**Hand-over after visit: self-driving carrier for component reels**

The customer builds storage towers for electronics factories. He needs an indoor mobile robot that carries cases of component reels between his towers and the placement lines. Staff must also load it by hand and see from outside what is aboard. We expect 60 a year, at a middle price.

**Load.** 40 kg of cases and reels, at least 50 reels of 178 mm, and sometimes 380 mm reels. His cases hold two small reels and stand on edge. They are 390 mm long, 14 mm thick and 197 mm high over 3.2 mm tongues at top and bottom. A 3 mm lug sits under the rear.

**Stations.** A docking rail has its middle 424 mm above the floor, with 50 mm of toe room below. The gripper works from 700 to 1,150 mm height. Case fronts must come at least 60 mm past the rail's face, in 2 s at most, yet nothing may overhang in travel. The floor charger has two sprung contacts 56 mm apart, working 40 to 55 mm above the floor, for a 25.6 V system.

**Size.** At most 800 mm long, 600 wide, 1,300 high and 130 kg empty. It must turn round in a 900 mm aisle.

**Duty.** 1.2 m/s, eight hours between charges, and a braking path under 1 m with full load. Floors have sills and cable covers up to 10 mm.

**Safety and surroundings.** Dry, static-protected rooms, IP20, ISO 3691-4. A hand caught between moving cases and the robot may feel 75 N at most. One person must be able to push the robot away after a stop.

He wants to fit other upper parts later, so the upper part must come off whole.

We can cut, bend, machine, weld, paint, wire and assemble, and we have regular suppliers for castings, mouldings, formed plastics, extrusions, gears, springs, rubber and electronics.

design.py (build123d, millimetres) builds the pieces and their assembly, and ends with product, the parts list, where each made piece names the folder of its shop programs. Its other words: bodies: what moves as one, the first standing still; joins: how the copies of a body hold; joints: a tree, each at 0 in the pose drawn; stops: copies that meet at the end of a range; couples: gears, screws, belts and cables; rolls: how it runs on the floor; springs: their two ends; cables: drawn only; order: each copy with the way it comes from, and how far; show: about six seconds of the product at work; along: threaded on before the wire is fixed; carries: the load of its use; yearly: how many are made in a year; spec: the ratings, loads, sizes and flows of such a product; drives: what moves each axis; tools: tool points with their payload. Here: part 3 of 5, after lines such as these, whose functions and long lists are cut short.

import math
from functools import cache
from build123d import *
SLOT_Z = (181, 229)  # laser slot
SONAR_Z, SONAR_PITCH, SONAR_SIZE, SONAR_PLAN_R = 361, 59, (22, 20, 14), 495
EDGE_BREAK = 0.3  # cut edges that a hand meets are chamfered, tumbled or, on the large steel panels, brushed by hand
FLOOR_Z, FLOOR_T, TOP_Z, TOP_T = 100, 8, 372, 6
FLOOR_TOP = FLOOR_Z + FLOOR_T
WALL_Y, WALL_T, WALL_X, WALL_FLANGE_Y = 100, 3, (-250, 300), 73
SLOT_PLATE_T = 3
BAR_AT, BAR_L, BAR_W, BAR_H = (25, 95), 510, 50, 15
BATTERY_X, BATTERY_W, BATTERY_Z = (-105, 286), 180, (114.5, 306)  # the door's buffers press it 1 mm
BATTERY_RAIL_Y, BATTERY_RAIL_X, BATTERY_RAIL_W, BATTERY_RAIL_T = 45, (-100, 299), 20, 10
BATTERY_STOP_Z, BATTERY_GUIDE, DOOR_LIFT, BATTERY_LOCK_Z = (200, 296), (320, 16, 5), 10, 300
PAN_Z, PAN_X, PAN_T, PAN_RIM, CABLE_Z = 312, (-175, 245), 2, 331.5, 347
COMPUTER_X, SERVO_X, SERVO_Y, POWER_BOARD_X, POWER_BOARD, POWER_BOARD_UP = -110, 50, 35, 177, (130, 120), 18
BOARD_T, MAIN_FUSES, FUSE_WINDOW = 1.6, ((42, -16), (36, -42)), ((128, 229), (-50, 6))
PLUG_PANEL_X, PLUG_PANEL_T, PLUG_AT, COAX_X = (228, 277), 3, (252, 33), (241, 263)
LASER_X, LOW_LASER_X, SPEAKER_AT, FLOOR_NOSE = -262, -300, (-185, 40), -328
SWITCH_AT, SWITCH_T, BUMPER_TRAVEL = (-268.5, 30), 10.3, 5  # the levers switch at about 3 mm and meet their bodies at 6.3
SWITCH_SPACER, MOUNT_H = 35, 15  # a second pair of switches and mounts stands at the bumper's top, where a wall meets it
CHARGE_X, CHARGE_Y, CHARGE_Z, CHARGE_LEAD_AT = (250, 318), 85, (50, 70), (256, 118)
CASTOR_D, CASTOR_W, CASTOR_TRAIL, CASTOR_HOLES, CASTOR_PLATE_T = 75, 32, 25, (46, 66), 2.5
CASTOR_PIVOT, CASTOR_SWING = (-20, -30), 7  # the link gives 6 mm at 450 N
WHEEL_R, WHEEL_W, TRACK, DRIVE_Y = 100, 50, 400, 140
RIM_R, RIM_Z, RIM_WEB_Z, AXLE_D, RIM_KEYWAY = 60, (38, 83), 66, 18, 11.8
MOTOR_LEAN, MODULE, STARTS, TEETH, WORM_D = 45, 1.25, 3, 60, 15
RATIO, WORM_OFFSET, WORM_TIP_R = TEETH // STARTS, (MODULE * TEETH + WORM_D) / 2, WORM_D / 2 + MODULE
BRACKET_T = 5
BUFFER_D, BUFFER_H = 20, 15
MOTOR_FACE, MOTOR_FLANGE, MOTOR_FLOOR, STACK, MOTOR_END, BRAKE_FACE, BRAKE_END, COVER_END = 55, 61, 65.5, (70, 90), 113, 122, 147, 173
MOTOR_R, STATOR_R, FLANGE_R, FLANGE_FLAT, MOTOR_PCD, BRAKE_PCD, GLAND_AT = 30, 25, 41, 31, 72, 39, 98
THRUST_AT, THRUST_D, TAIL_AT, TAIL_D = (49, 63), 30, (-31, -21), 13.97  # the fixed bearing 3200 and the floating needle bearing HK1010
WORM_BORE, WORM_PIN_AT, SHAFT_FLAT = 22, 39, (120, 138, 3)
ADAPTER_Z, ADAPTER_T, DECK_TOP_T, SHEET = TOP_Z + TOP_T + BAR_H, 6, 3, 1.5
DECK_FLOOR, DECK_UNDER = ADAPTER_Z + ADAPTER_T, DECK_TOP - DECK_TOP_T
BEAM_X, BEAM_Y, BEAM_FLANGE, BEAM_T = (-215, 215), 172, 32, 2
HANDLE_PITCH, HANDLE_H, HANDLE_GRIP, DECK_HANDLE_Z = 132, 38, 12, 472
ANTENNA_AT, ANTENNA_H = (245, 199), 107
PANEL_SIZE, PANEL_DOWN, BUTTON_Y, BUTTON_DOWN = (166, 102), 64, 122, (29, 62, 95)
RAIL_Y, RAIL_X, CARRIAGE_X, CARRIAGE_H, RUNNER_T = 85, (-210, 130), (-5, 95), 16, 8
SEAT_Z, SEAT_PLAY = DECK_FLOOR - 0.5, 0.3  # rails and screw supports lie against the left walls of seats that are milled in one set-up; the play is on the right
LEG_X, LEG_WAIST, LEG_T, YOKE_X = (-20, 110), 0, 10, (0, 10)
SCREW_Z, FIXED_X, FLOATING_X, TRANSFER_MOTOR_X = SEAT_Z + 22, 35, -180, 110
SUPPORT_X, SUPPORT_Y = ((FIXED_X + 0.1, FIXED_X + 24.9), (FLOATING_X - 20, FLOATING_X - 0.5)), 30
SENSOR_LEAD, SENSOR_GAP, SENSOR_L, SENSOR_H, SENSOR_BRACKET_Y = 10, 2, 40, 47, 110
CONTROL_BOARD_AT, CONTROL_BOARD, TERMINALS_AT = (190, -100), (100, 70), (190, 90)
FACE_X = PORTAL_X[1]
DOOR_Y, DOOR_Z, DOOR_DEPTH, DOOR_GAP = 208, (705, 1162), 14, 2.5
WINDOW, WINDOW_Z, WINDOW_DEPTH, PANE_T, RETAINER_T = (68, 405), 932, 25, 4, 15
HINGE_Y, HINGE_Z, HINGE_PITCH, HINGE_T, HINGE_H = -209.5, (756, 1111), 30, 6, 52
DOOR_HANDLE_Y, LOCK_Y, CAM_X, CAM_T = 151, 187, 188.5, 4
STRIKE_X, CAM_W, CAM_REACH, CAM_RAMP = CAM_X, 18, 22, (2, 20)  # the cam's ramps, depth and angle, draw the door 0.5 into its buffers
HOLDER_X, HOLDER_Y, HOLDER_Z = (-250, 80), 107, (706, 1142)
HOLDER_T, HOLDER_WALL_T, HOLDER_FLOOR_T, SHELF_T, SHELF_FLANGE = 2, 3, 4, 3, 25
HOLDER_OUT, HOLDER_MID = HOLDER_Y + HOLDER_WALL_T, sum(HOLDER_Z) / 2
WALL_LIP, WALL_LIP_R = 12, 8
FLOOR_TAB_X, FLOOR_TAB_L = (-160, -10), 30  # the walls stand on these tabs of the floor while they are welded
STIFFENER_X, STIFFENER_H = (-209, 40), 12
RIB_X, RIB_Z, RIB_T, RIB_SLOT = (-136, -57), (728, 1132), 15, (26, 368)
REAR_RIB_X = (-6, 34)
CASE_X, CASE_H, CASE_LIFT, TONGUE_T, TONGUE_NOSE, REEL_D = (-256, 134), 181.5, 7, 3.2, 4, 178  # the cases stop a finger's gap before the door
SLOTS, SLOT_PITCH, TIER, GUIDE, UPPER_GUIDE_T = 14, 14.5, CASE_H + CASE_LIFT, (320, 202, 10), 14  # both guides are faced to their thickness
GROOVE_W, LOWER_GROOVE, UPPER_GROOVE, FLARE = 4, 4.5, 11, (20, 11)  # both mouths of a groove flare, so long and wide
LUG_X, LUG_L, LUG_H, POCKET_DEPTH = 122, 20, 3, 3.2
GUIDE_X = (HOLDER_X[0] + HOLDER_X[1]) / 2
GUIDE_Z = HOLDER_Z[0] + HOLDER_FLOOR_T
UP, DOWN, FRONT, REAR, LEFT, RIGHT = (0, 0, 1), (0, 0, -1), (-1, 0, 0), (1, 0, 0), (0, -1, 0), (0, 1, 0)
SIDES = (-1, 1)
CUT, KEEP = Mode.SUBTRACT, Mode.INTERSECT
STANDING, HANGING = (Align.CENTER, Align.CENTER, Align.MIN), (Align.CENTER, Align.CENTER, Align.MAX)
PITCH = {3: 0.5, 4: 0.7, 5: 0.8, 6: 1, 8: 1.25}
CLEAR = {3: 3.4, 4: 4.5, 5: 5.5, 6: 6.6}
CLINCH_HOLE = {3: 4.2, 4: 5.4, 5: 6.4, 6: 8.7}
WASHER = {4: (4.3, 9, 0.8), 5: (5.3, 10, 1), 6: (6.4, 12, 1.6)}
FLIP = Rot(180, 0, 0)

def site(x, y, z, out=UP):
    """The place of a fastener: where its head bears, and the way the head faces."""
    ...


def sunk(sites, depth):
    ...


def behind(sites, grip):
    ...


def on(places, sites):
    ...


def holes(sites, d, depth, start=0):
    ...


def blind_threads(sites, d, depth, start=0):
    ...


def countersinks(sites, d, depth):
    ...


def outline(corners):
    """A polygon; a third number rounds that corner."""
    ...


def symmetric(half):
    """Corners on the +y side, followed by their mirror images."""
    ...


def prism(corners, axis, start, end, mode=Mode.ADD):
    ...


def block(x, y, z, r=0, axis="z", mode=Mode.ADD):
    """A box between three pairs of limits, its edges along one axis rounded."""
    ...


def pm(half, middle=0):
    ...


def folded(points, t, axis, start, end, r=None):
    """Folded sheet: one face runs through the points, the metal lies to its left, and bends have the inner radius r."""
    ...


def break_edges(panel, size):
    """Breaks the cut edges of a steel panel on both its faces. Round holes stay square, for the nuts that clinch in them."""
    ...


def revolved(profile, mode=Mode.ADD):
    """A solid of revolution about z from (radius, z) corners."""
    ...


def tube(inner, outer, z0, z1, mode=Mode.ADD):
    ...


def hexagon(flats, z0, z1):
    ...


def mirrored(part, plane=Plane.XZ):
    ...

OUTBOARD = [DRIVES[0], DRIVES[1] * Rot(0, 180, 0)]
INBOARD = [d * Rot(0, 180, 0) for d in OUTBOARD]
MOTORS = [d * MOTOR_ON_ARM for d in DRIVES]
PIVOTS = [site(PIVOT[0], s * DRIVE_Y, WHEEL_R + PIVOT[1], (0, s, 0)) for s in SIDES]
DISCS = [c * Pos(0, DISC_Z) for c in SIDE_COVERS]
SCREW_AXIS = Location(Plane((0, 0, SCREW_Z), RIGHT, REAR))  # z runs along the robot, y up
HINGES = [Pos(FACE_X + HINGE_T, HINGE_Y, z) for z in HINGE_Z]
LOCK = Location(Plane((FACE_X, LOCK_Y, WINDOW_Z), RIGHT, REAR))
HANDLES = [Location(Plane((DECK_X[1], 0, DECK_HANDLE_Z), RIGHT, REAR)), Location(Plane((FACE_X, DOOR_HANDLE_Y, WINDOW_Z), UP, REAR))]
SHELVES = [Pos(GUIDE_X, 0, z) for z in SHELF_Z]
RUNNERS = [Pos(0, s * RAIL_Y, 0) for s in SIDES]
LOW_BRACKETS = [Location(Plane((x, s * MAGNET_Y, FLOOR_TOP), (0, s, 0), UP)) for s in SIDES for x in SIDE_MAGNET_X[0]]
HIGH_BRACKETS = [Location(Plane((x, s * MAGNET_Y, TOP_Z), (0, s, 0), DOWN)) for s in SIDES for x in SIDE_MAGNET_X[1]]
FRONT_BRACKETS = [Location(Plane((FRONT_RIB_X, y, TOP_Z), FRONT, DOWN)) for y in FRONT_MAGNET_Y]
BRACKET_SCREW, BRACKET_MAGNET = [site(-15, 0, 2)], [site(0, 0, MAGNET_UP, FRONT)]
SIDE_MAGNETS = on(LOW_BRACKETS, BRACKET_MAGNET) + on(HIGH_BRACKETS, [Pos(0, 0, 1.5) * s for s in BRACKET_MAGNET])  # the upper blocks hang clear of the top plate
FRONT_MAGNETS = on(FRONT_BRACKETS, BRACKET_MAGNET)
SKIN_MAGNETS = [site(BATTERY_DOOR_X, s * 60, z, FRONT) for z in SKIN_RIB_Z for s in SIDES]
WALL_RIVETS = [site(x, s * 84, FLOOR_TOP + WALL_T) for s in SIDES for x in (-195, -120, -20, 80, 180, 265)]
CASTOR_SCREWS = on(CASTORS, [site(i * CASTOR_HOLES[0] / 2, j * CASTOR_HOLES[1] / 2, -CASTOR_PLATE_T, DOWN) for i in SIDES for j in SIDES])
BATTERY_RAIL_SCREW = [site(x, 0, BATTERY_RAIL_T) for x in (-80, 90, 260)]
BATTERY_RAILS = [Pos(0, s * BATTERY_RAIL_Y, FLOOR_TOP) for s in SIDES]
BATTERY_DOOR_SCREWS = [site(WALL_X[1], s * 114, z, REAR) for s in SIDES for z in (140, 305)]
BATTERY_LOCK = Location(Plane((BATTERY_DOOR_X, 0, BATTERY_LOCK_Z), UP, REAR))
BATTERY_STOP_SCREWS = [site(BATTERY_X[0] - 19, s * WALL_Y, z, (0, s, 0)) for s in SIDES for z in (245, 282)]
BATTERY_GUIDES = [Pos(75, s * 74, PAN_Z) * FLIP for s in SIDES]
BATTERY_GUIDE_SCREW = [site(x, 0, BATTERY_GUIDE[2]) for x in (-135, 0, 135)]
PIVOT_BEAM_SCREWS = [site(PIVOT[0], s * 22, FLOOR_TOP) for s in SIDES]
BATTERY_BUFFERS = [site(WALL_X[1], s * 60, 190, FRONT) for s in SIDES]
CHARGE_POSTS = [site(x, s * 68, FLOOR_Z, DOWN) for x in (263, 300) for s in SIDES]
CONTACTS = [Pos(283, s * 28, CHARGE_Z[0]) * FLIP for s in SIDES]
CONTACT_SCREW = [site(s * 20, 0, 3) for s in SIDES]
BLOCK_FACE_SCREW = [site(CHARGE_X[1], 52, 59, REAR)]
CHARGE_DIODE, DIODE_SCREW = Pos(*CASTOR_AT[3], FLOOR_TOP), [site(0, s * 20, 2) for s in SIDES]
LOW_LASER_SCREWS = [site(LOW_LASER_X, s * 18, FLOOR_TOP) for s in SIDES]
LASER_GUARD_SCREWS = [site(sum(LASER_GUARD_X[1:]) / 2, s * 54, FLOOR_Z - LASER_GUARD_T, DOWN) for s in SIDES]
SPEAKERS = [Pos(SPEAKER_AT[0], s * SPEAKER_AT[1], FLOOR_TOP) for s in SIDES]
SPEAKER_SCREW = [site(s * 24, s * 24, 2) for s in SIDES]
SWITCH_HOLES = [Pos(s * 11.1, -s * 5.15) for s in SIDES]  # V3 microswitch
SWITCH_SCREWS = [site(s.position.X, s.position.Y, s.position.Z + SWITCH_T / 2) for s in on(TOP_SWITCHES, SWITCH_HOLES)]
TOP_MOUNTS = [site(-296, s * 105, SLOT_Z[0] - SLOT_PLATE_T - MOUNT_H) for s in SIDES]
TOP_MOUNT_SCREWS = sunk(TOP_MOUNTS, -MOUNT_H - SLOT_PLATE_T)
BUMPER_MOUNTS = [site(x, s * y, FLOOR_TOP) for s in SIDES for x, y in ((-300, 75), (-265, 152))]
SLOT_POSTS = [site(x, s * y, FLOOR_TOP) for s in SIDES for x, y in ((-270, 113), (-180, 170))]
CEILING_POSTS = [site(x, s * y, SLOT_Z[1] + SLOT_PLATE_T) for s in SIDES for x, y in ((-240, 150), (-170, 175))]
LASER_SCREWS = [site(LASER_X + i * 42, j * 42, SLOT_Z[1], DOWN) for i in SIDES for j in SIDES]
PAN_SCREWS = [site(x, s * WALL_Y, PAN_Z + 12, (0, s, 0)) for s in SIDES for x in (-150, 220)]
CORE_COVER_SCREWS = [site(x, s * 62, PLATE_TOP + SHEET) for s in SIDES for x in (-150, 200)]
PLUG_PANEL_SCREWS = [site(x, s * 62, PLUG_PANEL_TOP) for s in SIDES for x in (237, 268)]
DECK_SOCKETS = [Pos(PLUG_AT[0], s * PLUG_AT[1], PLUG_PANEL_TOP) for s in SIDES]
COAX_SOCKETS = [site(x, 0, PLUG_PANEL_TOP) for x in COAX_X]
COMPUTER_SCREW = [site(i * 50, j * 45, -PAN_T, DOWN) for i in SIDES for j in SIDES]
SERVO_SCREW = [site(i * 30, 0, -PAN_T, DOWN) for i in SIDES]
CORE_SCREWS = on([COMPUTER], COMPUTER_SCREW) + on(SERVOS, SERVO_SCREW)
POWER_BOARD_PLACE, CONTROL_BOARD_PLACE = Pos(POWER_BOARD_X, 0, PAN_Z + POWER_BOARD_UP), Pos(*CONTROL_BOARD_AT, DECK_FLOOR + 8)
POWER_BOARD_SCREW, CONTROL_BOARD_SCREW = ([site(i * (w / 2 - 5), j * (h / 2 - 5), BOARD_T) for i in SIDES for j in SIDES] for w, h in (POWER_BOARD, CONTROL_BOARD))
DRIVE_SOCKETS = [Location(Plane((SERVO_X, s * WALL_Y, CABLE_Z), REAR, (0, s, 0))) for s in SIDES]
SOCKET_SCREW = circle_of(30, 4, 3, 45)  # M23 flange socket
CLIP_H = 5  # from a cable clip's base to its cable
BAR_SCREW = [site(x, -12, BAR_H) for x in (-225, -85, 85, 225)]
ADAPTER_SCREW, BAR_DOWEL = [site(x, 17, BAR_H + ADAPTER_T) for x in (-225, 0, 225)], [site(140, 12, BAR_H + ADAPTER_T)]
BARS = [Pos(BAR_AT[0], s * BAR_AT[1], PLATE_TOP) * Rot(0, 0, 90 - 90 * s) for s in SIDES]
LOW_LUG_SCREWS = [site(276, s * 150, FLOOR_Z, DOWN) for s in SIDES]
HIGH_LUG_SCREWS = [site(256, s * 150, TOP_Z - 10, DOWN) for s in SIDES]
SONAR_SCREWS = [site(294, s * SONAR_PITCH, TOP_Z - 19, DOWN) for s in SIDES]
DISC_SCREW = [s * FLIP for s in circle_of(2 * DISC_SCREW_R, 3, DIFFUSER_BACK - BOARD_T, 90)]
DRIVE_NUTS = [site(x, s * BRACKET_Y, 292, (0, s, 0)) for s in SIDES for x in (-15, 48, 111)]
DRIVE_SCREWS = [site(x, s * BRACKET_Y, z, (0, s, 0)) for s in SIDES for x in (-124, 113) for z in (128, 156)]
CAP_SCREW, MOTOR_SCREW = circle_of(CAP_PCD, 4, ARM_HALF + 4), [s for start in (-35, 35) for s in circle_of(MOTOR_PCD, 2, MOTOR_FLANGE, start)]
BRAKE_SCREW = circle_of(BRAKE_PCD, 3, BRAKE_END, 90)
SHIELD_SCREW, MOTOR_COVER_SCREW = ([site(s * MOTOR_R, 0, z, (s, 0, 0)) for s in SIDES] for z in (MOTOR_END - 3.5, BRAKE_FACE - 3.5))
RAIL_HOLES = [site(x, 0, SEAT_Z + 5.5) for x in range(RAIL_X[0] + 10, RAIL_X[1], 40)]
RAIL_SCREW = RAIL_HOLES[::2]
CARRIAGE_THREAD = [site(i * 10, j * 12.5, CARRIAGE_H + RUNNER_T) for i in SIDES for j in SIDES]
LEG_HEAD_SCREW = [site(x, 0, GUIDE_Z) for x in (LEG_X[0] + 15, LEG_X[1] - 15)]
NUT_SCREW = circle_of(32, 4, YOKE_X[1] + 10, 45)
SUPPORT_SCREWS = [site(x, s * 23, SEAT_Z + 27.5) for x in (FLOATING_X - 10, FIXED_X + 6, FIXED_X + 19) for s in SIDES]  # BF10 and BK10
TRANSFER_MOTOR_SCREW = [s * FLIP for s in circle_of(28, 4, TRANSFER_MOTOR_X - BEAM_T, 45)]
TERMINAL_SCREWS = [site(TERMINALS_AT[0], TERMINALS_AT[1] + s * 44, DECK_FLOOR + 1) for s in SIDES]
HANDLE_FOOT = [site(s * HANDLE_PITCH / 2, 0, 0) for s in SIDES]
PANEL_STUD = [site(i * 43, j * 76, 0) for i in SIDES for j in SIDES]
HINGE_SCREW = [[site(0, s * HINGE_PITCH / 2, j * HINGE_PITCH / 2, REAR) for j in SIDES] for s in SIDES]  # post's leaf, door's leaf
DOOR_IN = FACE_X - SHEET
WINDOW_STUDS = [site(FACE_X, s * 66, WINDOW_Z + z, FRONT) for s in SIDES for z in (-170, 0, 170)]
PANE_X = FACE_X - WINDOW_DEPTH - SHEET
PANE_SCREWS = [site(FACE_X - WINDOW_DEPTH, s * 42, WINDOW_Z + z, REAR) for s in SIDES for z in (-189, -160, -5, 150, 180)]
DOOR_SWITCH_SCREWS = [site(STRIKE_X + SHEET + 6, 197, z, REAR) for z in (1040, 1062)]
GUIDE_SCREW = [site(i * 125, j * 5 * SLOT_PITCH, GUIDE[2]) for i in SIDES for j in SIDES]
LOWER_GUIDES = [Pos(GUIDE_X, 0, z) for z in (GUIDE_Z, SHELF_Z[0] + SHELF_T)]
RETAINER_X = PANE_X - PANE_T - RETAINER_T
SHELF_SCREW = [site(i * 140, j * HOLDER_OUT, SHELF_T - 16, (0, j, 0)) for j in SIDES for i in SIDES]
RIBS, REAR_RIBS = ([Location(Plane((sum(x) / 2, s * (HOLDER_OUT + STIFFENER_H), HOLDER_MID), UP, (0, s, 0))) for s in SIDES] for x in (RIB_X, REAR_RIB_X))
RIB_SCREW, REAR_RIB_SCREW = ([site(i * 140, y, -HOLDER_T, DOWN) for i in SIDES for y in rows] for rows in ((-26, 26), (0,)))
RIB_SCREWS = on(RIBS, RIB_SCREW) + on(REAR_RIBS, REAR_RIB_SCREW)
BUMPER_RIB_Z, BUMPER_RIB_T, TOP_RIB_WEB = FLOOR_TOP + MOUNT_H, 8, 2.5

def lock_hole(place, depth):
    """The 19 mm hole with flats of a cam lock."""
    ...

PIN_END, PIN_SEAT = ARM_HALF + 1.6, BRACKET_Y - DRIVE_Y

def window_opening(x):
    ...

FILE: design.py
def make_door(edge_break=EDGE_BREAK):
    back, corner = FACE_X - DOOR_DEPTH, 2 * SHEET
    with BuildPart() as p:
        folded(symmetric([(back, -DOOR_Y), (FACE_X, -DOOR_Y)]), SHEET, "z", DOOR_Z[0] + corner + 1, DOOR_Z[1] - corner - 1)
        folded([(back, DOOR_Z[0]), (FACE_X, DOOR_Z[0]), (FACE_X, DOOR_Z[1]), (back, DOOR_Z[1])], SHEET, "y", *pm(DOOR_Y - corner - 1))
        window_opening((DOOR_IN, FACE_X))
        holes(on(HINGES, HINGE_SCREW[1]), CLINCH_HOLE[5], 8)
        holes(on(HANDLES[1:], HANDLE_FOOT), CLINCH_HOLE[6], SHEET)
        holes(WINDOW_STUDS, 4, 3, -3)
        lock_hole(LOCK, SHEET)
        break_edges(p.part, edge_break)
    return p.part


PANE = (pm(51), pm(WINDOW[1] / 2 + 14, WINDOW_Z))


def make_window_frame(edge_break=EDGE_BREAK):
    with BuildPart() as p:
        folded([(DOOR_IN, -76), (DOOR_IN, -52), (PANE_X + SHEET, -52), (PANE_X + SHEET, 52), (DOOR_IN, 52), (DOOR_IN, 76)], SHEET, "z", *PANE[1])
        window_opening((PANE_X, PANE_X + SHEET))
        holes(PANE_SCREWS, CLEAR[4], SHEET)
        holes(WINDOW_STUDS, CLEAR[4], 4, -4)
        break_edges(p.part, edge_break)
    return p.part


def make_window_pane():
    with BuildPart() as p:
        block((PANE_X - PANE_T, PANE_X), *PANE, 4, "x")
        holes(PANE_SCREWS, 5, 8)
    return p.part


def make_window_retainer():
    x = (RETAINER_X, PANE_X - PANE_T)
    with BuildPart() as p:
        block(x, *PANE, 4, "x")
        window_opening(x)
        holes(PANE_SCREWS, 4, 30)
    return p.part


CAM_Z = CAM_X - FACE_X


def make_lock_cam():
    half, (depth, angle) = CAM_W / 2, CAM_RAMP
    with BuildPart() as p:
        block((-half, CAM_REACH), pm(half), (CAM_Z - CAM_T, CAM_Z), 7)
        for s in SIDES:
            prism([(s * half, CAM_Z - depth), (s * half, CAM_Z), (s * (half - depth / math.tan(math.radians(angle))), CAM_Z)], "x", -half, CAM_REACH, CUT)
        block(pm(4.1), pm(4.1), (CAM_Z - CAM_T, CAM_Z), mode=CUT)
    return p.part


# ---------------------------------------------------------------- case holder
def make_holder_floor():
    with BuildPart() as p:
        block((HOLDER_X[0], LEG_X[1] + 5), pm(HOLDER_Y), (HOLDER_Z[0], GUIDE_Z), 3)
        for x in FLOOR_TAB_X:
            block(pm(FLOOR_TAB_L / 2, x), pm(HOLDER_OUT), (HOLDER_Z[0], GUIDE_Z))
        countersinks(on(RUNNERS, LEG_HEAD_SCREW), 5, HOLDER_FLOOR_T)
        holes(on(LOWER_GUIDES[:1], GUIDE_SCREW), 4, 20)
    return p.part


def make_holder_wall_right():
    with BuildPart() as p:
        folded([(HOLDER_X[0], HOLDER_OUT + WALL_LIP), (HOLDER_X[0], HOLDER_Y), (HOLDER_X[1], HOLDER_Y)], HOLDER_WALL_T, "z", *HOLDER_Z)
        fillet(p.edges().filter_by(Axis.X).group_by(Axis.Y)[-1].sort_by(Axis.Z)[-1], WALL_LIP_R)
        for x in FLOOR_TAB_X:
            block(pm(FLOOR_TAB_L / 2 + 0.3, x), (HOLDER_Y, HOLDER_OUT), (HOLDER_Z[0], GUIDE_Z), mode=CUT)
        countersinks(on(SHELVES, SHELF_SCREW), 4, HOLDER_WALL_T)
        holes(RIB_SCREWS, 12, 20, -20)  # for the driver
    return p.part


def make_holder_wall_left():
    return mirrored(make_holder_wall_right())


def make_stiffener():
    """x runs up the wall, z points outward."""
    half, shift = (STIFFENER_X[1] - STIFFENER_X[0]) / 2, (sum(RIB_X) - sum(STIFFENER_X)) / 2
    with BuildPart() as p:
        folded([(shift + half, -STIFFENER_H), (shift + half, 0), (shift - half, 0), (shift - half, -STIFFENER_H)], HOLDER_T, "x", *pm(215))
        holes(RIB_SCREW + on([RIBS[0].inverse() * REAR_RIBS[0]], REAR_RIB_SCREW), CLEAR[4], HOLDER_T)
    return p.part


RIB_ENDS = [z - HOLDER_MID for z in RIB_Z]


def make_holder_rib():
    with BuildPart() as p:
        block(RIB_ENDS, pm((RIB_X[1] - RIB_X[0]) / 2), (0, RIB_T), 5)
        block(pm(RIB_SLOT[1] / 2, sum(RIB_ENDS) / 2), pm(RIB_SLOT[0] / 2), (0, RIB_T), 10, mode=CUT)
        blind_threads(RIB_SCREW, 4, 9.5, HOLDER_T)
    return p.part


def make_holder_rear_rib():
    with BuildPart() as p:
        block(RIB_ENDS, pm((REAR_RIB_X[1] - REAR_RIB_X[0]) / 2), (0, RIB_T), 5)
        blind_threads(REAR_RIB_SCREW, 4, 9.5, HOLDER_T)
    return p.part

def make_shelf():
    """Roof, and middle shelf, which comes out for cases of 380 mm reels"""
    edge = SHELF_T - SHELF_FLANGE
    with BuildPart() as p:
        folded([(HOLDER_Y, edge), (HOLDER_Y, SHELF_T), (-HOLDER_Y, SHELF_T), (-HOLDER_Y, edge)], SHELF_T, "x", *pm(GUIDE[0] / 2))
        holes(SHELF_SCREW, CLINCH_HOLE[4], HOLDER_WALL_T + SHELF_T)
        holes(GUIDE_SCREW, CLEAR[4], GUIDE[2])
    return p.part


def lug(width, depth):
    """A case's lug, or its pocket: it hangs from z = 0, and both ends are ramps of 45 degrees."""
    with BuildPart() as p:
        for z in (0, depth):
            with BuildSketch(Plane.XY.offset(-z)):
                SlotCenterToCenter(LUG_L + 2 * (depth - z), width)
        loft(ruled=True)
    return p.part


def grooves(z, depth):
    end, neck, mouth = GUIDE[0] / 2, GROOVE_W / 2, FLARE[1] / 2
    groove = outline(symmetric([(-end, mouth), (FLARE[0] - end, neck), (end - FLARE[0], neck), (end, mouth)]))
    with BuildSketch(Plane.XY.offset(z)) as sketch:
        with GridLocations(0, SLOT_PITCH, 1, SLOTS):
            add(groove)
    extrude(sketch.sketch, amount=depth, dir=UP, mode=CUT)


def make_lower_guide():
    """A case that is turned end for end finds no pocket, and does not drop"""
    with BuildPart() as p:
        block(pm(GUIDE[0] / 2), pm(GUIDE[1] / 2), (0, GUIDE[2]))
        grooves(GUIDE[2] - LOWER_GROOVE, LOWER_GROOVE)
        pocket = lug(GROOVE_W, POCKET_DEPTH)
        with Locations((LUG_X, 0, GUIDE[2] - LOWER_GROOVE)), GridLocations(0, SLOT_PITCH, 1, SLOTS):
            add(pocket, mode=CUT)
        countersinks(GUIDE_SCREW, 4, GUIDE[2])
    return p.part


def make_upper_guide():
    with BuildPart() as p:
        block(pm(GUIDE[0] / 2), pm(GUIDE[1] / 2), (-UPPER_GUIDE_T, 0))
        grooves(-UPPER_GUIDE_T, UPPER_GROOVE)
        holes(GUIDE_SCREW, 4, UPPER_GUIDE_T, GUIDE[2])
    return p.part


# ---------------------------------------------------------------- bought pieces
def thread(d, a, b, male=False, pitch=None):
    return {"male": male, "d": d, "pitch": pitch or PITCH[d], "from": list(a), "to": list(b)}


def threads(sites, d, depth, start=0):
    return [thread(d, (s * Pos(0, 0, -start)).position, (s * Pos(0, 0, -start - depth)).position) for s in sites]


HEADS = {"ISO4762": {3: (5.5, 3), 4: (7, 4), 5: (8.5, 5), 6: (10, 6)}, "ISO7380": {3: (5.7, 1.65), 4: (7.6, 2.2), 5: (9.5, 2.75), 6: (10.5, 3.3), 8: (14, 4.4)}, "TAPPING": {2.9: (5.5, 2.4), 4.2: (8, 3.1)}}
CLINCH_BODY = {3: (6.3, 1.5), 4: (7.9, 2), 5: (8.7, 2), 6: (11, 4)}
NUTS = {"ISO10511 M3": (3, 5.5, 4), "ISO10511 M4": (4, 7, 5), "ISO7040 M6": (6, 10, 7), "ISO4035 M6": (6, 10, 3), "ISO4035 M12x1": (12, 18, 6)}


@cache
def make_fastener(name):
    """A standard screw, rivet, stud, nut, washer, pin or magnet by its designation."""
    kind, size = name.split()
    d, length = ([float(v) for v in size.lstrip("M").split("x")] + [0])[:2]
    r = d / 2
    tip = [(0, -length), (0.78 * r, -length), (r, 0.12 * d - length)]
    with BuildPart() as p:
        if name in NUTS:
            hexagon(NUTS[name][1], 0, NUTS[name][2])
            holes([Pos(0, 0, 10)], d, 10)
        elif kind == "CLINCH":
            wide, high = CLINCH_BODY[d]
            revolved([(r, -0.9), (CLINCH_HOLE[d] / 2, -0.9), (CLINCH_HOLE[d] / 2, 0), (wide / 2, 0), (wide / 2, high), (r, high)])
        elif kind == "ISO7089":
            tube(*WASHER[d][:2], 0, WASHER[d][2])
        elif kind == "STANDOFF":
            tube(d, CLINCH_HOLE[d], 0, length)
        elif kind in ("STUD", "ISO2338", "MAGNET"):
            Cylinder(r, length, align=STANDING)
        elif kind == "RIVET":
            revolved([(0, -length - r), (0.75 * d, -length - r), (0.75 * d, -length), (r, -length), (r, 0), (0.85 * d, 0), (0.5 * d, r), (0, r)])
        else:
            if kind == "ISO10642":
                high = 0
                revolved([*tip, (r, -0.62 * d), (1.12 * d, 0), (0, 0)])
            else:
                wide, high = HEADS[kind][d]
                crown_r = [(wide / 2, 0.9 * high), (0.45 * wide, high)] if kind == "ISO4762" else [(wide / 2, 0.15 * high), (0.43 * wide, 0.5 * high), (0.22 * wide, high)]
                revolved([*tip, (r, 0), (wide / 2, 0), *crown_r, (0, high)])
            with BuildSketch(Plane.XY.offset(high)):
                RegularPolygon(0.31 * d, 6, major_radius=False)
            extrude(amount=-0.4 * d, mode=CUT)
    return p.part


@cache
def make_ring(inner, outer, z0, z1):
    """Bearing rings, washers and the motor's rotor."""
    with BuildPart() as p:
        tube(inner, outer, z0, z1)
    return p.part


BEARINGS = {"6004": (20, 27, 42, 12), "3200": (10, 17.7, 30, 14), "698": (8, 11.5, 19, 6)}


def make_inner_ring(name):
    bore, land, _, wide = BEARINGS[name]
    return make_ring(bore, land, 0, wide)


def make_outer_ring(name):
    _, land, outer, wide = BEARINGS[name]
    return make_ring(land + 0.2, outer, 0, wide)


NEEDLE_BEARING_BORE = 10  # shaft diameter, inside the needles
NEEDLE_BEARING_OD = 14  # outside diameter, once pressed in
NEEDLE_BEARING_L = 10  # width
NEEDLE_BEARING_NEEDLE = 1.5  # needle diameter
NEEDLE_BEARING_N = 18  # needles
NEEDLE_BEARING_WALL = 0.5  # cup wall


def make_needle_bearing_cup():
    with BuildPart() as cup:
        Cylinder(NEEDLE_BEARING_OD / 2, NEEDLE_BEARING_L)
        fillet(cup.edges().filter_by(GeomType.CIRCLE), 0.8 * NEEDLE_BEARING_WALL)  # drawn and rolled over
        Cylinder(NEEDLE_BEARING_OD / 2 - NEEDLE_BEARING_WALL, NEEDLE_BEARING_L - 2 * NEEDLE_BEARING_WALL, mode=Mode.SUBTRACT)
        Cylinder(NEEDLE_BEARING_BORE / 2 + 0.2 * NEEDLE_BEARING_NEEDLE, NEEDLE_BEARING_L, mode=Mode.SUBTRACT)  # the lips keep the cage in
    return Pos(0, 0, NEEDLE_BEARING_L / 2) * cup.part


def make_needle_bearing_needles():
    middle, room = (NEEDLE_BEARING_BORE + NEEDLE_BEARING_NEEDLE) / 2, NEEDLE_BEARING_L - 2 * NEEDLE_BEARING_WALL
    with BuildPart() as needles:
        Cylinder(middle + 0.25 * NEEDLE_BEARING_NEEDLE, room - 0.2)  # the cage
        Cylinder(middle - 0.2 * NEEDLE_BEARING_NEEDLE, room, mode=Mode.SUBTRACT)
        with PolarLocations(middle, NEEDLE_BEARING_N):
            Cylinder(NEEDLE_BEARING_NEEDLE / 2 - 0.01, room - 0.4 * NEEDLE_BEARING_NEEDLE - 0.6)
    return Pos(0, 0, NEEDLE_BEARING_L / 2) * needles.part


@cache
def make_standoff(d, flats, length, stud):
    """A hexagon standoff, tapped on top; below it has a stud, or a second thread."""
    with BuildPart() as p:
        hexagon(flats, 0, length)
        holes([Pos(0, 0, length)], d, min(12, length - 2))
        if stud:
            Cylinder(d / 2, stud, align=HANGING)
        else:
            holes([FLIP], d, 12)
    return p.part


def standoff_threads(d, length, stud):
    return [thread(d, (0, 0, length), (0, 0, max(length - 12, 2))), thread(d, (0, 0, 0), (0, 0, -stud or 12), bool(stud))]


def make_buffer():
    with BuildPart() as p:
        revolved([(0, -6), (3, -6), (3, 0), (BUFFER_D / 2, 0), (BUFFER_D / 2, BUFFER_H, 2), (0, BUFFER_H)])
    return p.part


def make_bumper_mount():
    with BuildPart() as p:
        revolved([(0, -8), (2, -8), (2, 0), (7.5, 0), (7.5, MOUNT_H), (2, MOUNT_H), (2, 10), (0, 10)])
    return p.part


def make_grommet(bore, hole, rim, panel=3):
    with BuildPart() as p:
        tube(bore, hole, -panel, 0)
        tube(bore, rim, -panel - 2, -panel)
        tube(bore, rim, 0, 2)
    return p.part


def make_cable_bush(hole, length):
    with BuildPart() as p:
        tube(hole - 4, hole - 0.6, -length - 1, 0)
        tube(hole - 4, hole + 6, 0, 2)
    return p.part


def make_cable_clip():
    with BuildPart() as p:
        block(pm(9.5), pm(9.5), (0, 1.5), 2)
        block(pm(4), pm(3.5), (0, CLIP_H + 3.5), 2, "x")
        holes([site(5, 0, CLIP_H, REAR)], 4.2, 10)
    return p.part


def make_drive_socket():
    with BuildPart() as p:
        block(pm(14), pm(14), (0, 3), 3)
        tube(0, 20, -12, 8)
        tube(0, 23, 8, 22)
        holes(SOCKET_SCREW, 3.2, 3)
    return p.part


def make_drive_plug():
    with BuildPart() as p:
        revolved([(11.5, 10), (14, 10), (14, 30), (12, 32), (12, 58), (9, 68), (0, 68), (0, 22), (11.5, 22)])
    return p.part


def make_coax_socket():
    with BuildPart() as p:
        hexagon(10, -PLUG_PANEL_T - 2.5, -PLUG_PANEL_T)
        tube(0, 6, -13, 9)
    return p.part


def make_shoulder_screw():
    with BuildPart() as p:
        revolved([(0, -6), (2, -6), (2.5, -5.4), (2.5, 0), (3.5, 0), (3.5, 2.3), (5.5, 2.3), (5.5, 4.3), (0, 4.3)])
        with BuildSketch(Plane.XY.offset(4.3)):
            RegularPolygon(1.5, 6, major_radius=False)
        extrude(amount=-2.5, mode=CUT)
    return p.part


def make_charge_diode():
    with BuildPart() as p:
        block(pm(25), pm(15), (0, 16), 2)
        block(pm(8), pm(25), (0, 2), 3)
        holes(DIODE_SCREW, CLEAR[4], 2)
    return p.part


def make_gland():
    with BuildPart() as p:
        hexagon(15, 0, 3.5)
        revolved([(0, -5), (6, -5), (6, 5), (8, 5), (8, 14), (6, 19), (0, 19)])
        holes([Pos(0, 0, 19)], 7.2, 24)
    return p.part


CASTOR_AXLE = Location(Plane((CASTOR_TRAIL, 0, CASTOR_D / 2 - FLOOR_Z), REAR, RIGHT))
CASTOR_LINK = Location(Plane((CASTOR_PIVOT[0], 0, CASTOR_PIVOT[1]), REAR, RIGHT))
LINK_IN, CASTOR_PAD_X, CASTOR_PAD_Z = CASTOR_W / 2 + 1, (-9, 5), (-25, -14)


def make_castor_plate():
    with BuildPart() as p:
        block(pm(31), pm(41), (-CASTOR_PLATE_T, 0), 6)
        revolved([(0, -16.5), (7, -16.5), (7, -14.2), (5, -14.2), (5, -7), (22, -7), (18, -CASTOR_PLATE_T), (0, -CASTOR_PLATE_T)])
        with GridLocations(*CASTOR_HOLES, 2, 2):
            Hole(3.3)
    return p.part


def make_castor_fork():
    outside, (x, z) = LINK_IN + 5.2, CASTOR_PIVOT
    with BuildPart() as p:
        folded([(outside, -50), (outside, -11.5), (-outside, -11.5), (-outside, -50)], 2.5, "x", -30, 30)
        prism([(x - 8, -11.5), (x - 8, z - 8, 7), (x + 8, z - 8, 7), (24, -18), (24, -11.5)], "y", *pm(30), KEEP)
        tube(10.2, 46, -11.5, -7.1)
        holes([Pos(0, 0, -7)], 10.2, 8)
        with Locations(CASTOR_LINK):
            Cylinder(3, 2 * outside + 4)
    return p.part


def make_castor_spring():
    with BuildPart() as p:
        block(CASTOR_PAD_X, pm(LINK_IN - 0.5), CASTOR_PAD_Z)
        holes([Pos(0, 0, CASTOR_PAD_Z[1])], 15, 3)
    return p.part


def make_castor_link():
    axle, (x, z), top = CASTOR_AXLE.position, CASTOR_PIVOT, CASTOR_PAD_Z[0]
    with BuildPart() as p:
        for s in SIDES:
            prism([(x - 7, z + 7, 5), (x - 7, z - 4, 5), (axle.X - 8, axle.Z - 11, 11), (axle.X + 12, axle.Z - 11, 10), (axle.X + 6, z - 12, 10), (CASTOR_PAD_X[1], z + 7)], "y", *sorted((s * LINK_IN, s * (LINK_IN + 2.5))))
            with BuildSketch(Plane((axle.X, s * (LINK_IN + 2.5), axle.Z), REAR, (0, s, 0))):  # bolt head and nut
                RegularPolygon(6.5, 6, major_radius=False)
            extrude(amount=5)
        block(CASTOR_PAD_X, pm(LINK_IN), (top - 3, top))
        with Locations(CASTOR_AXLE):
            Cylinder(4, 2 * LINK_IN + 18)
        with Locations(CASTOR_LINK):
            Cylinder(3.05, 60, mode=CUT)
    return p.part


def make_castor_wheel():
    r, w = CASTOR_D / 2, CASTOR_W / 2
    with BuildPart() as p:
        revolved([(u, s * v, *c) for s in SIDES for u, v, *c in ((r, w, 4), (28, w), (26, w - 2), (12, w - 2), (11, w + 0.8), (4.1, w + 0.8))[::s]])
    return p.part


def make_tyre():
    middle, w = TRACK / 2 - DRIVE_Y, WHEEL_W / 2
    with BuildPart() as p:
        revolved([(u, middle + s * v, *c) for s in SIDES for u, v, *c in ((WHEEL_R, w, 22), (72, w, 4), (68.5, w - 5), (RIM_R, w - 5))[::s]])
    return p.part


def make_key(length):
    with BuildPart() as p:
        with BuildSketch():
            SlotOverall(length, 6)
        extrude(amount=6)
    return p.part


def make_worm_wheel():
    rim = MODULE * (TEETH + 3) / 2
    with BuildPart() as p:
        revolved([(11, -12), (13, -12), (13, -8), (rim, -8), (rim, 8), (18, 8), (18, 10), (11, 10)])
        Torus(WORM_OFFSET, WORM_TIP_R + 0.1, mode=CUT)
        block(pm(3), (0, 13.8), pm(13), mode=CUT)
    return p.part


def make_worm():
    tail, root, hub = TAIL_AT[0] + 1.5, WORM_D / 2 - 1.2 * MODULE, THRUST_AT[0]
    with BuildPart() as p:
        revolved([(0, tail), (4.2, tail), (4.99, tail + 1.5), (4.99, -17), (root, -17), (root, -15), (WORM_TIP_R, -15), (WORM_TIP_R, 15), (root, 15), (root, 26), (8, 26), (8, hub), (5, hub), (5, 29), (0, 29)])
        holes([site(0, 9, WORM_PIN_AT, RIGHT)], 3, 18)
    return p.part


def make_pivot_bush():
    with BuildPart() as p:
        revolved([(10.02, -15), (11.5, -15), (11.5, 0), (15, 0), (15, 1.5), (10.02, 1.5)])
    return p.part


def make_stator():
    with BuildPart() as p:
        tube(35, 2 * STATOR_R, *STACK)
        tube(36, 46.8, STACK[0] - 4, STACK[1] + 4)
    return p.part


def d_bore(z0, z1):
    with BuildSketch(Plane.XY.offset(z0)) as sketch:
        Circle(4)
        with Locations((0, SHAFT_FLAT[2] + 5)):
            Rectangle(10, 10, mode=CUT)
    extrude(sketch.sketch, amount=z1 - z0, mode=CUT)


def make_brake_body():
    with BuildPart() as p:
        tube(14.4, 46, BRAKE_FACE, BRAKE_END)
        tube(0, 33, BRAKE_FACE, BRAKE_FACE + 4.2, CUT)
        holes(BRAKE_SCREW, 3.2, 30)
    return p.part


def make_brake_disc():
    with BuildPart() as p:
        tube(0, 32, BRAKE_FACE + 0.1, BRAKE_FACE + 4.1)
        tube(0, 14, BRAKE_FACE + 0.1, BRAKE_FACE + 9)
        d_bore(BRAKE_FACE, BRAKE_FACE + 9)
    return p.part


def make_encoder():
    with BuildPart() as p:
        tube(0, 28, BRAKE_END, BRAKE_END + 9)
        tube(0, 12, BRAKE_END, BRAKE_END + 3, CUT)
    return p.part


def make_encoder_magnet():
    with BuildPart() as p:
        tube(0, 11, BRAKE_FACE + 9, BRAKE_END + 2.2)
        d_bore(BRAKE_FACE + 9, SHAFT_FLAT[1])
    return p.part


def make_battery():
    groove = BATTERY_RAIL_W / 2 + 0.3
    with BuildPart() as p:
        block(BATTERY_X, pm(BATTERY_W / 2), BATTERY_Z, 6, "x")
        chamfer(p.faces().sort_by(Axis.X)[0].edges(), 3)
        for s in SIDES:  # grooves for the rails
            prism([(x, y + s * BATTERY_RAIL_Y) for x, y in symmetric([(BATTERY_X[0], groove + 4), (BATTERY_X[0] + 20, groove), (BATTERY_X[1], groove)])], "z", FLOOR_Z, FLOOR_TOP + BATTERY_RAIL_T, CUT)
        block((245, 300), pm(50), (270, 320), 5, mode=CUT)  # sockets lie in this step
        block((270, 300), pm(40), (215, 245), 8, "x", CUT)  # grip
        for y in (-20, 20):
            with Locations((266, y, 270)):
                Cylinder(11, 12, align=STANDING)
    return p.part


def make_computer():
    with BuildPart() as p:
        block(pm(56), pm(51), (0, 42), 3)
        for y in (-40, -22, 0, 22, 40):  # sockets at the front
            block((-60, -56), pm(6, y), (11, 21), 2, "x")
        block((-60, -56), pm(8), (26, 37), 2, "x")
        for y in (-SERVO_Y, 0, SERVO_Y):  # at the rear
            block((56, 60), pm(7, y), (9, 20), 2, "x")
        block((56, 60), pm(37), (24, 41), 2, "x")
        block(pm(7), pm(55), (28, 38), 2, "y")  # for the light discs
        with Locations((0, 0, 42)), GridLocations(0, 10, 1, 9):
            Box(100, 5, 10, mode=CUT)
        holes(COMPUTER_SCREW, 4, 8, PAN_T)
    return p.part


def make_servo_drive():
    with BuildPart() as p:
        block(pm(36), pm(24), (0, 24), 2)
        block(pm(16), (8, 24), (24, 41))  # terminals
        holes(SERVO_SCREW, 4, 8, PAN_T)
    return p.part


def make_laser():
    z = SLOT_Z[1] + SLOT_PLATE_T
    with BuildPart() as p:
        block(pm(51, LASER_X), pm(51), (z, z + 104), 8)
        with Locations((LASER_X, 0, z)):
            Cone(36, 46, 48, align=HANGING)
        holes(LASER_SCREWS, 5, 9, SLOT_PLATE_T)
    return p.part


def make_low_laser():
    with BuildPart() as p:
        block(pm(25, LOW_LASER_X), pm(25), (76, FLOOR_Z), 4)
        with Locations((LOW_LASER_X, 0, 76)):
            Cone(17, 21, 20, align=HANGING)
        holes(LOW_LASER_SCREWS, 3, 6, FLOOR_T)
    return p.part


def make_speaker():
    with BuildPart() as p:
        block(pm(29), pm(29), (0, 2), 5)
        revolved([(0, 2), (26, 2), (15, 14), (15, 24), (0, 24)])
        holes(SPEAKER_SCREW, CLEAR[4], 2)
    return p.part


def make_bumper_switch():
    with BuildPart() as p:
        block(pm(13.9), pm(7.95), pm(SWITCH_T / 2), 1)
        block(pm(1.5, -11.5), (7, 9.15), pm(SWITCH_T / 2))  # the lever's hinge
        with Locations(Pos(-11.5, 8.2) * Rot(0, 0, 6.9) * Pos(25, 0.65)):
            Box(50, 0.5, 4.4)
        block(pm(0.25, -9), (-15.95, -7), pm(2.4))  # terminals
        for y in (4.5, -1.5):
            block((13, 21.9), pm(0.25, y), pm(2.4))
        holes(SWITCH_HOLES, 3.1, 12, -6)
    return p.part


def make_sonar():
    with BuildPart() as p:
        block(pm(SONAR_SIZE[0] / 2), pm(SONAR_SIZE[1] / 2), (-SONAR_SIZE[2], 0), 4)
        tube(15, 16, -0.5, 0, CUT)
    return p.part


def make_rail():
    with BuildPart() as p:
        prism([(s * y, SEAT_Z + z) for s in SIDES for y, z in ((7.5, 10), (7.5, 8.5), (6.3, 7.5), (7.5, 6.5), (7.5, 0))[::s]], "x", *RAIL_X)
        holes(RAIL_HOLES, 3.5, 6)
        holes(RAIL_HOLES, 6, 5, -5)
    return p.part


def make_carriage():
    with BuildPart() as p:
        block(pm(21), pm(16), (4, CARRIAGE_H))
        prism([(s * y, z) for s in SIDES for y, z in ((7.55, 10.1), (7.55, 8.45), (6.4, 7.5), (7.55, 6.55), (7.55, 0))[::s]], "x", *pm(22), CUT)
        holes(CARRIAGE_THREAD, 3, 4.6, RUNNER_T)
    return p.part


def make_ball_screw():
    with BuildPart() as p:
        revolved([(0, FLOATING_X - 12), (4, FLOATING_X - 12), (4, FLOATING_X), (6, FLOATING_X), (6, FIXED_X), (5, FIXED_X), (5, FIXED_X + 36), (4, FIXED_X + 36), (4, FIXED_X + 51), (0, FIXED_X + 51)])
    return p.part


def make_ball_nut():
    with BuildPart() as p:
        tube(12.1, 24, YOKE_X[1] - 30, YOKE_X[1])
        tube(12.1, 40, YOKE_X[1], YOKE_X[1] + 10)
        block(pm(30), pm(15), pm(50), mode=KEEP)
        holes(NUT_SCREW, CLEAR[4], 10)
    return p.part


def support(x, bore):
    with BuildPart() as p:
        prism([(s * y, SEAT_Z + z) for s in SIDES for y, z in ((17, 39), (17, 32.5), (SUPPORT_Y, 32.5), (SUPPORT_Y, 0))[::s]], "x", *x)
        holes([SCREW_AXIS * Pos(0, 0, x[1])], bore, 30)
        holes(SUPPORT_SCREWS, CLEAR[5], 30)
        holes(SUPPORT_SCREWS, 10.8, 6, -6)
    return p.part


def make_fixed_support():
    return support(SUPPORT_X[0], 10.04)


def make_floating_support():
    return support(SUPPORT_X[1], 8.04)


def make_transfer_motor():
    x = TRANSFER_MOTOR_X
    with BuildPart() as p:
        revolved([(4.05, x - 2.5), (11, x - 2.5), (11, x), (18, x), (18, x + 27), (17.5, x + 27), (17.5, x + 84), (16, x + 84), (16, x + 112), (0, x + 112), (0, x + 10), (4.05, x + 10)])
        holes(TRANSFER_MOTOR_SCREW, 3, 7, BEAM_T)
    return p.part


SENSOR_FACE = SENSOR_BRACKET_Y - RAIL_Y - LEG_T / 2 - SENSOR_GAP  # set by its nuts to half of the 4 mm that it senses


def make_end_sensor():
    with BuildPart() as p:
        tube(0, 12, SENSOR_FACE - SENSOR_L, SENSOR_FACE)
        hexagon(17, -BEAM_T - 4, -BEAM_T)
    return p.part


def make_terminal_rail():
    x, y = TERMINALS_AT
    with BuildPart() as p:  # 35 mm rail with terminals and fuse holders
        prism([(x + s * u, DECK_FLOOR + v) for s in SIDES for u, v in ((17.5, 7.5), (17.5, 6.5), (13.5, 6.5), (13.5, 0))[::s]], "y", *pm(52, y))
        block(pm(12.5, x), pm(60, y), (DECK_FLOOR + 1, DECK_FLOOR + 8), mode=CUT)
        for k in range(-4, 5):
            block(pm(26, x), pm(3.9, y + 8 * k), (DECK_FLOOR + 7.5, DECK_FLOOR + (48 if k < 2 else 62)), 4, "y")
        holes(TERMINAL_SCREWS, CLEAR[4], 1)
    return p.part


def make_handle():
    half = HANDLE_PITCH / 2
    with BuildPart() as p:
        with BuildLine(Plane.XZ) as bow:
            ThreePointArc((-half, 29), (0, 39), (half, 29))
        with BuildSketch(Plane(bow.line @ 0, RIGHT, bow.line % 0)):
            Ellipse(12.5, 8)
        sweep()
        with Locations((-half, 0, 0), (half, 0, 0)):
            Cylinder(13.5, HANDLE_H, align=STANDING)
        fillet(p.edges().filter_by(GeomType.CIRCLE).filter_by_position(Axis.Z, *pm(0.1, HANDLE_H)), 1)
        for d, floor in ((16, HANDLE_H - 1), (12, HANDLE_GRIP), (CLEAR[6], 0)):
            holes(HANDLE_FOOT, d, 50, -50 - floor)
    return p.part


def make_handle_cap():
    with BuildPart() as p:
        revolved([(0, 0), (8, 0), (8, -1), (6, -1), (6, -6), (4.8, -6), (4.8, -1.2), (0, -1.2)])
    return p.part


def hinge_leaf(s, knuckles):
    with BuildPart() as p:
        block((-HINGE_T, 0), sorted((s * 6.3, s * 24.5)), pm(HINGE_H / 2), 3, "x")
        for z in knuckles:
            tube(0, 2 * HINGE_T - 0.4, *z)
            block((-HINGE_T + 0.2, -0.2), sorted((0, s * 8)), z)
        countersinks(HINGE_SCREW[s > 0], 5, HINGE_T)
    return p.part


def make_hinge_post_leaf():
    with BuildPart() as p:
        add(hinge_leaf(-1, [(-23, -11.1), (11.1, 23)]))
        tube(0, 5, -12, 12)
    return p.part


def make_hinge_door_leaf():
    with BuildPart() as p:
        add(hinge_leaf(1, [(-11, 11)]))
        tube(0, 5.1, -12, 12, CUT)
    return p.part


def make_lock_barrel():
    with BuildPart() as p:
        tube(12.1, 19, CAM_Z + 0.2, 0)
        block(pm(8), pm(10), pm(30), mode=KEEP)
        revolved([(6.05, 0), (15, 0), (15, 2), (12, 5), (6.05, 5)])
    return p.part


LOCK_THREAD = [site(0, 0, CAM_Z - CAM_T + 0.2, DOWN)]


def lock_spindle():
    tube(0, 12, CAM_Z, 5.1)
    tube(0, 16, 5.1, 8)
    block(pm(4), pm(4), (CAM_Z - CAM_T + 0.2, CAM_Z))
    holes(LOCK_THREAD, 4, 9)


def make_lock_wing():
    with BuildPart() as p:
        lock_spindle()
        block(pm(12), pm(2.5), (8, 32), 2, "y")
    return p.part


def make_lock_cylinder():
    with BuildPart() as p:
        lock_spindle()
        block(pm(4), pm(1), (0, 8), mode=CUT)  # for the key
    return p.part


def make_panel_nut(d, flats):
    with BuildPart() as p:
        hexagon(flats, 0, 3)
        holes([Pos(0, 0, 3)], d, 3)
    return p.part


def make_door_switch():
    with BuildPart() as p:
        block((STRIKE_X + SHEET, STRIKE_X + SHEET + 6), pm(7, 197), (1032, 1070), 2, "x")
        holes(DOOR_SWITCH_SCREWS, CLEAR[3], 6)
    return p.part


def make_door_switch_magnet():
    with BuildPart() as p:
        block((DOOR_IN - 5, DOOR_IN), pm(7, 197), (1032, 1070), 2, "x")
    return p.part


def make_light_strip():
    with BuildPart() as p:
        block(pm(33), pm(4), (0, 2))
        with GridLocations(12, 0, 6, 1):
            Box(5, 5, 3.6, align=STANDING)
    return p.part


def make_antenna():
    with BuildPart() as p:
        revolved([(0, -12), (3, -12), (3, 0), (5, 0), (5, 25), (3.8, ANTENNA_H, 3.5), (0, ANTENNA_H)])
    return p.part


# On the operator panel x runs down the slope, y to the right.
SCREEN, STOP_AT, KEY_AT = ((-31, 30), (-27, 48)), (-20, -55), (30, 62)
PANEL_KEYS = {"On key": (-30, 64), "Off key": (0, 64), "Brake key": (28, -54)}


def make_operator_panel():
    with BuildPart() as p:
        block(pm(PANEL_SIZE[1] / 2), pm(PANEL_SIZE[0] / 2), (0, 3), 8)
        block(pm(37), pm(70), (-20, 0), 4)
        block(*SCREEN, (2, 3), mode=CUT)
        with Locations(*[(*at, 3) for at in PANEL_KEYS.values()]):
            Cylinder(8, 5, align=STANDING)
        with Locations((*KEY_AT, 3)):
            Cylinder(7, 2.5, align=STANDING)
        with Locations(*PANEL_STUD):
            Cylinder(1.5, 8, align=HANGING)
        add([Pos(*STOP_AT) * make_stop_button(), *[Pos(*at) * make_panel_key() for at in PANEL_KEYS.values()]], mode=CUT)
    return p.part


def make_screen():
    with BuildPart() as p:
        block(*SCREEN, (2, 3.2))
    return p.part


def make_stop_button():
    with BuildPart() as p:
        revolved([(0, -4), (12.5, -4), (12.5, -2), (11, -2), (11, 3), (12, 3), (12, 10), (15, 11), (14, 27, 3), (0, 28)])
    return p.part


def make_panel_key():
    with BuildPart() as p:
        revolved([(0, 3), (6.5, 3), (6.5, 5), (6, 5), (6, 12, 1), (0, 12)])
    return p.part


def make_push_button():
    with BuildPart() as p:
        revolved([(0, -15), (11, -15), (11, 0), (13, 0), (12, 1.8), (9, 1.8), (9, 0.5), (8, 0.5), (8, 1.5), (0, 1.5)])
    return p.part


def make_reel_case():
    """A case on edge with two 178 mm reels; its tongues run in the guides, and its lower corners are thin tabs to pull it by."""
    z, web = GUIDE_Z + GUIDE[2], pm(TONGUE_T / 2)
    front, rear = CASE_X[0] + 10, GUIDE_X + GUIDE[0] / 2
    with BuildPart() as p:
        block(CASE_X, pm(6.9), (z + 0.3, z + CASE_H), 8, "y")
        for end, s in zip(CASE_X, SIDES):
            for y in ((-7, web[0]), (web[1], 7)):
                prism([(end, z), (end - s * 50, z), (end, z + 50)], "y", *y, CUT)
            holes([site(end - s * 14, 7, z + 14, RIGHT)], 14, 14)
        for root, tip, way in ((z + 4, z - LOWER_GROOVE, -1), (z + CASE_H - 4, z + CASE_H + UPPER_GROOVE, 1)):
            nose = tip - way * TONGUE_NOSE
            prism([(front, root), (front, nose), (front + TONGUE_NOSE, tip), (rear - TONGUE_NOSE, tip), (rear, nose), (rear, root)], "y", *web)
        add(Pos(GUIDE_X + LUG_X, 0, z - LOWER_GROOVE) * lug(TONGUE_T, LUG_H))
        reels = [site(sum(CASE_X) / 2 + s * 95, 6.9, z + CASE_H / 2, RIGHT) for s in SIDES]
        holes(reels, REEL_D, 2)
        holes(reels, 13, 14)
    return p.part


# ---------------------------------------------------------------- fasteners: name, designation, places
def both(sites):
    return on(MOTORS, sites)


CEILING_POST_H = TOP_Z - SLOT_Z[1] - SLOT_PLATE_T
SLOT_POST_H = SLOT_Z[0] - SLOT_PLATE_T - FLOOR_TOP
CHARGE_POST_H = FLOOR_Z - CHARGE_Z[1]
WHEEL_ENDS = [at * Pos(0, 0, RIM_WEB_Z) for at in OUTBOARD]
LOCKS = [LOCK, BATTERY_LOCK]
CAM_FACES = behind(LOCKS, CAM_T - CAM_Z)
PIN_ENDS = [at * Pos(0, 0, PIN_END) for at in PIVOTS]
HANDLE_FEET = [on([place], HANDLE_FOOT) for place in HANDLES]
# The screws of the drive modules, castors, adapter plate, transfer and lock have a locking patch.
HARDWARE = {
    "Wall rivet": ("RIVET 5x11", WALL_RIVETS),
    "Castor screw": ("ISO7380 M6x10", CASTOR_SCREWS),
    "Battery rail screw": ("ISO10642 M5x16", on(BATTERY_RAILS, BATTERY_RAIL_SCREW)),
    "Battery stop screw": ("ISO7380 M5x10", BATTERY_STOP_SCREWS),
    "Battery stop nut": ("CLINCH M5", behind(BATTERY_STOP_SCREWS, 2 * WALL_T)),
    "Battery guide screw": ("ISO10642 M4x10", on(BATTERY_GUIDES, BATTERY_GUIDE_SCREW)),
    "Battery guide nut": ("CLINCH M4", behind(on(BATTERY_GUIDES, BATTERY_GUIDE_SCREW), BATTERY_GUIDE[2] + PAN_T)),
    "Pivot beam screw": ("ISO7380 M6x20", PIVOT_BEAM_SCREWS),
    "Battery door nut": ("CLINCH M5", behind(BATTERY_DOOR_SCREWS, WALL_T)),
    "Battery buffer nut": ("CLINCH M6", behind(BATTERY_BUFFERS, 2)),
    "Charge block screw": ("ISO7380 M5x30", sunk(CHARGE_POSTS, CHARGE_Z[0] - FLOOR_Z)),
    "Contact screw": ("ISO10642 M4x16", on(CONTACTS, CONTACT_SCREW)),
    "Block face screw": ("ISO7380 M4x8", BLOCK_FACE_SCREW),
    "Diode screw": ("ISO7380 M4x8", on([CHARGE_DIODE], DIODE_SCREW)),
    "Socket screw": ("ISO4762 M3x6", on(DRIVE_SOCKETS + DECK_SOCKETS, SOCKET_SCREW)),

    "Plug panel screw": ("ISO7380 M4x8", PLUG_PANEL_SCREWS),
    "Coax nut": ("ISO4035 M6", COAX_SOCKETS),
    "Low laser screw": ("ISO4762 M3x12", LOW_LASER_SCREWS),
    "Laser guard screw": ("ISO7380 M4x10", LASER_GUARD_SCREWS),
    "Speaker screw": ("ISO7380 M4x10", on(SPEAKERS, SPEAKER_SCREW)),
    "Switch screw": ("ISO4762 M3x60", SWITCH_SCREWS),
    "Top mount nut": ("ISO10511 M4", behind(TOP_MOUNTS, TOP_RIB_WEB)),
    "Top mount washer": ("ISO7089 M4", TOP_MOUNT_SCREWS),
    "Top mount screw": ("ISO7380 M4x8", sunk(TOP_MOUNT_SCREWS, -WASHER[4][2])),
    "Bumper screw": ("ISO7380 M4x12", sunk(BUMPER_MOUNTS, FLOOR_TOP - BUMPER_RIB_Z - BUMPER_RIB_T)),
    "Slot floor screw": ("ISO7380 M5x12", sunk(SLOT_POSTS, -SLOT_POST_H - SLOT_PLATE_T)),
    "Ceiling screw": ("ISO7380 M5x12", behind(CEILING_POSTS, SLOT_PLATE_T)),
    "Ceiling post screw": ("ISO7380 M5x16", sunk(CEILING_POSTS, -CEILING_POST_H - TOP_T)),
    "Laser screw": ("ISO7380 M5x10", LASER_SCREWS),
    "Pan screw": ("ISO7380 M5x10", PAN_SCREWS),
    "Pan nut": ("CLINCH M5", behind(PAN_SCREWS, WALL_T + PAN_T)),
    "Core cover screw": ("ISO7380 M4x8", CORE_COVER_SCREWS),
    "Core screw": ("ISO7380 M4x8", CORE_SCREWS),
    "Power board standoff": (f"STANDOFF M3x{POWER_BOARD_UP}", sunk(on([POWER_BOARD_PLACE], POWER_BOARD_SCREW), BOARD_T + POWER_BOARD_UP)),
    "Power board screw": ("ISO7380 M3x6", on([POWER_BOARD_PLACE], POWER_BOARD_SCREW)),
    "Bar screw": ("ISO10642 M6x30", on(BARS, BAR_SCREW)),
    "Bar nut": ("CLINCH M6", behind(on(BARS, BAR_SCREW), BAR_H + TOP_T + WALL_T)),
    "Bar dowel": ("ISO2338 6x16", sunk(on(BARS, BAR_DOWEL), 17)),
    "Low bracket screw": ("ISO7380 M5x10", on(LOW_BRACKETS, BRACKET_SCREW)),
    "High bracket screw": ("ISO7380 M5x8", on(HIGH_BRACKETS + FRONT_BRACKETS, BRACKET_SCREW)),
    "Side magnet": ("MAGNET 12x3", sunk(SIDE_MAGNETS, 3)),
    "Front magnet": ("MAGNET 12x3", sunk(FRONT_MAGNETS, 3)),
    "Skin magnet": ("MAGNET 12x3", sunk(SKIN_MAGNETS, 3)),
    "Low lug screw": ("TAPPING 4.2x19", LOW_LUG_SCREWS),
    "High lug screw": ("ISO7380 M5x16", HIGH_LUG_SCREWS),
    "Sonar screw": ("ISO4762 M5x25", SONAR_SCREWS),
    "Light board screw": ("TAPPING 2.9x9.5", on(DISCS, DISC_SCREW)),
    "Drive stud": ("STUD M6x18", sunk(DRIVE_NUTS, BRACKET_T + WALL_T)),
    "Drive nut washer": ("ISO7089 M6", DRIVE_NUTS),
    "Drive nut": ("ISO7040 M6", sunk(DRIVE_NUTS, -WASHER[6][2])),
    "Drive screw washer": ("ISO7089 M6", DRIVE_SCREWS),
    "Drive screw": ("ISO4762 M6x14", sunk(DRIVE_SCREWS, -WASHER[6][2])),
    "Drive screw nut": ("CLINCH M6", behind(DRIVE_SCREWS, BRACKET_T + WALL_T)),
    "Pivot screw": ("ISO7380 M8x16", sunk(PIN_ENDS, -2)),
    "Wheel screw": ("ISO7380 M8x16", sunk(WHEEL_ENDS, -2)),
    "Seal cap screw": ("ISO10642 M4x12", on(OUTBOARD, CAP_SCREW)),
    "Blind cap screw": ("ISO10642 M4x12", on(INBOARD, CAP_SCREW)),
    "Motor screw": ("ISO4762 M4x16", both(MOTOR_SCREW)),
    "Shield screw": ("ISO7380 M3x10", both(SHIELD_SCREW)),
    "Brake screw": ("ISO4762 M3x30", both(BRAKE_SCREW)),
    "Motor cover screw": ("ISO7380 M3x6", both(MOTOR_COVER_SCREW)),
    "Adapter washer": ("ISO7089 M6", on(BARS, ADAPTER_SCREW)),
    "Adapter screw": ("ISO4762 M6x20", sunk(on(BARS, ADAPTER_SCREW), -WASHER[6][2])),
    "Rail screw": ("ISO4762 M3x10", on(RUNNERS, RAIL_SCREW)),
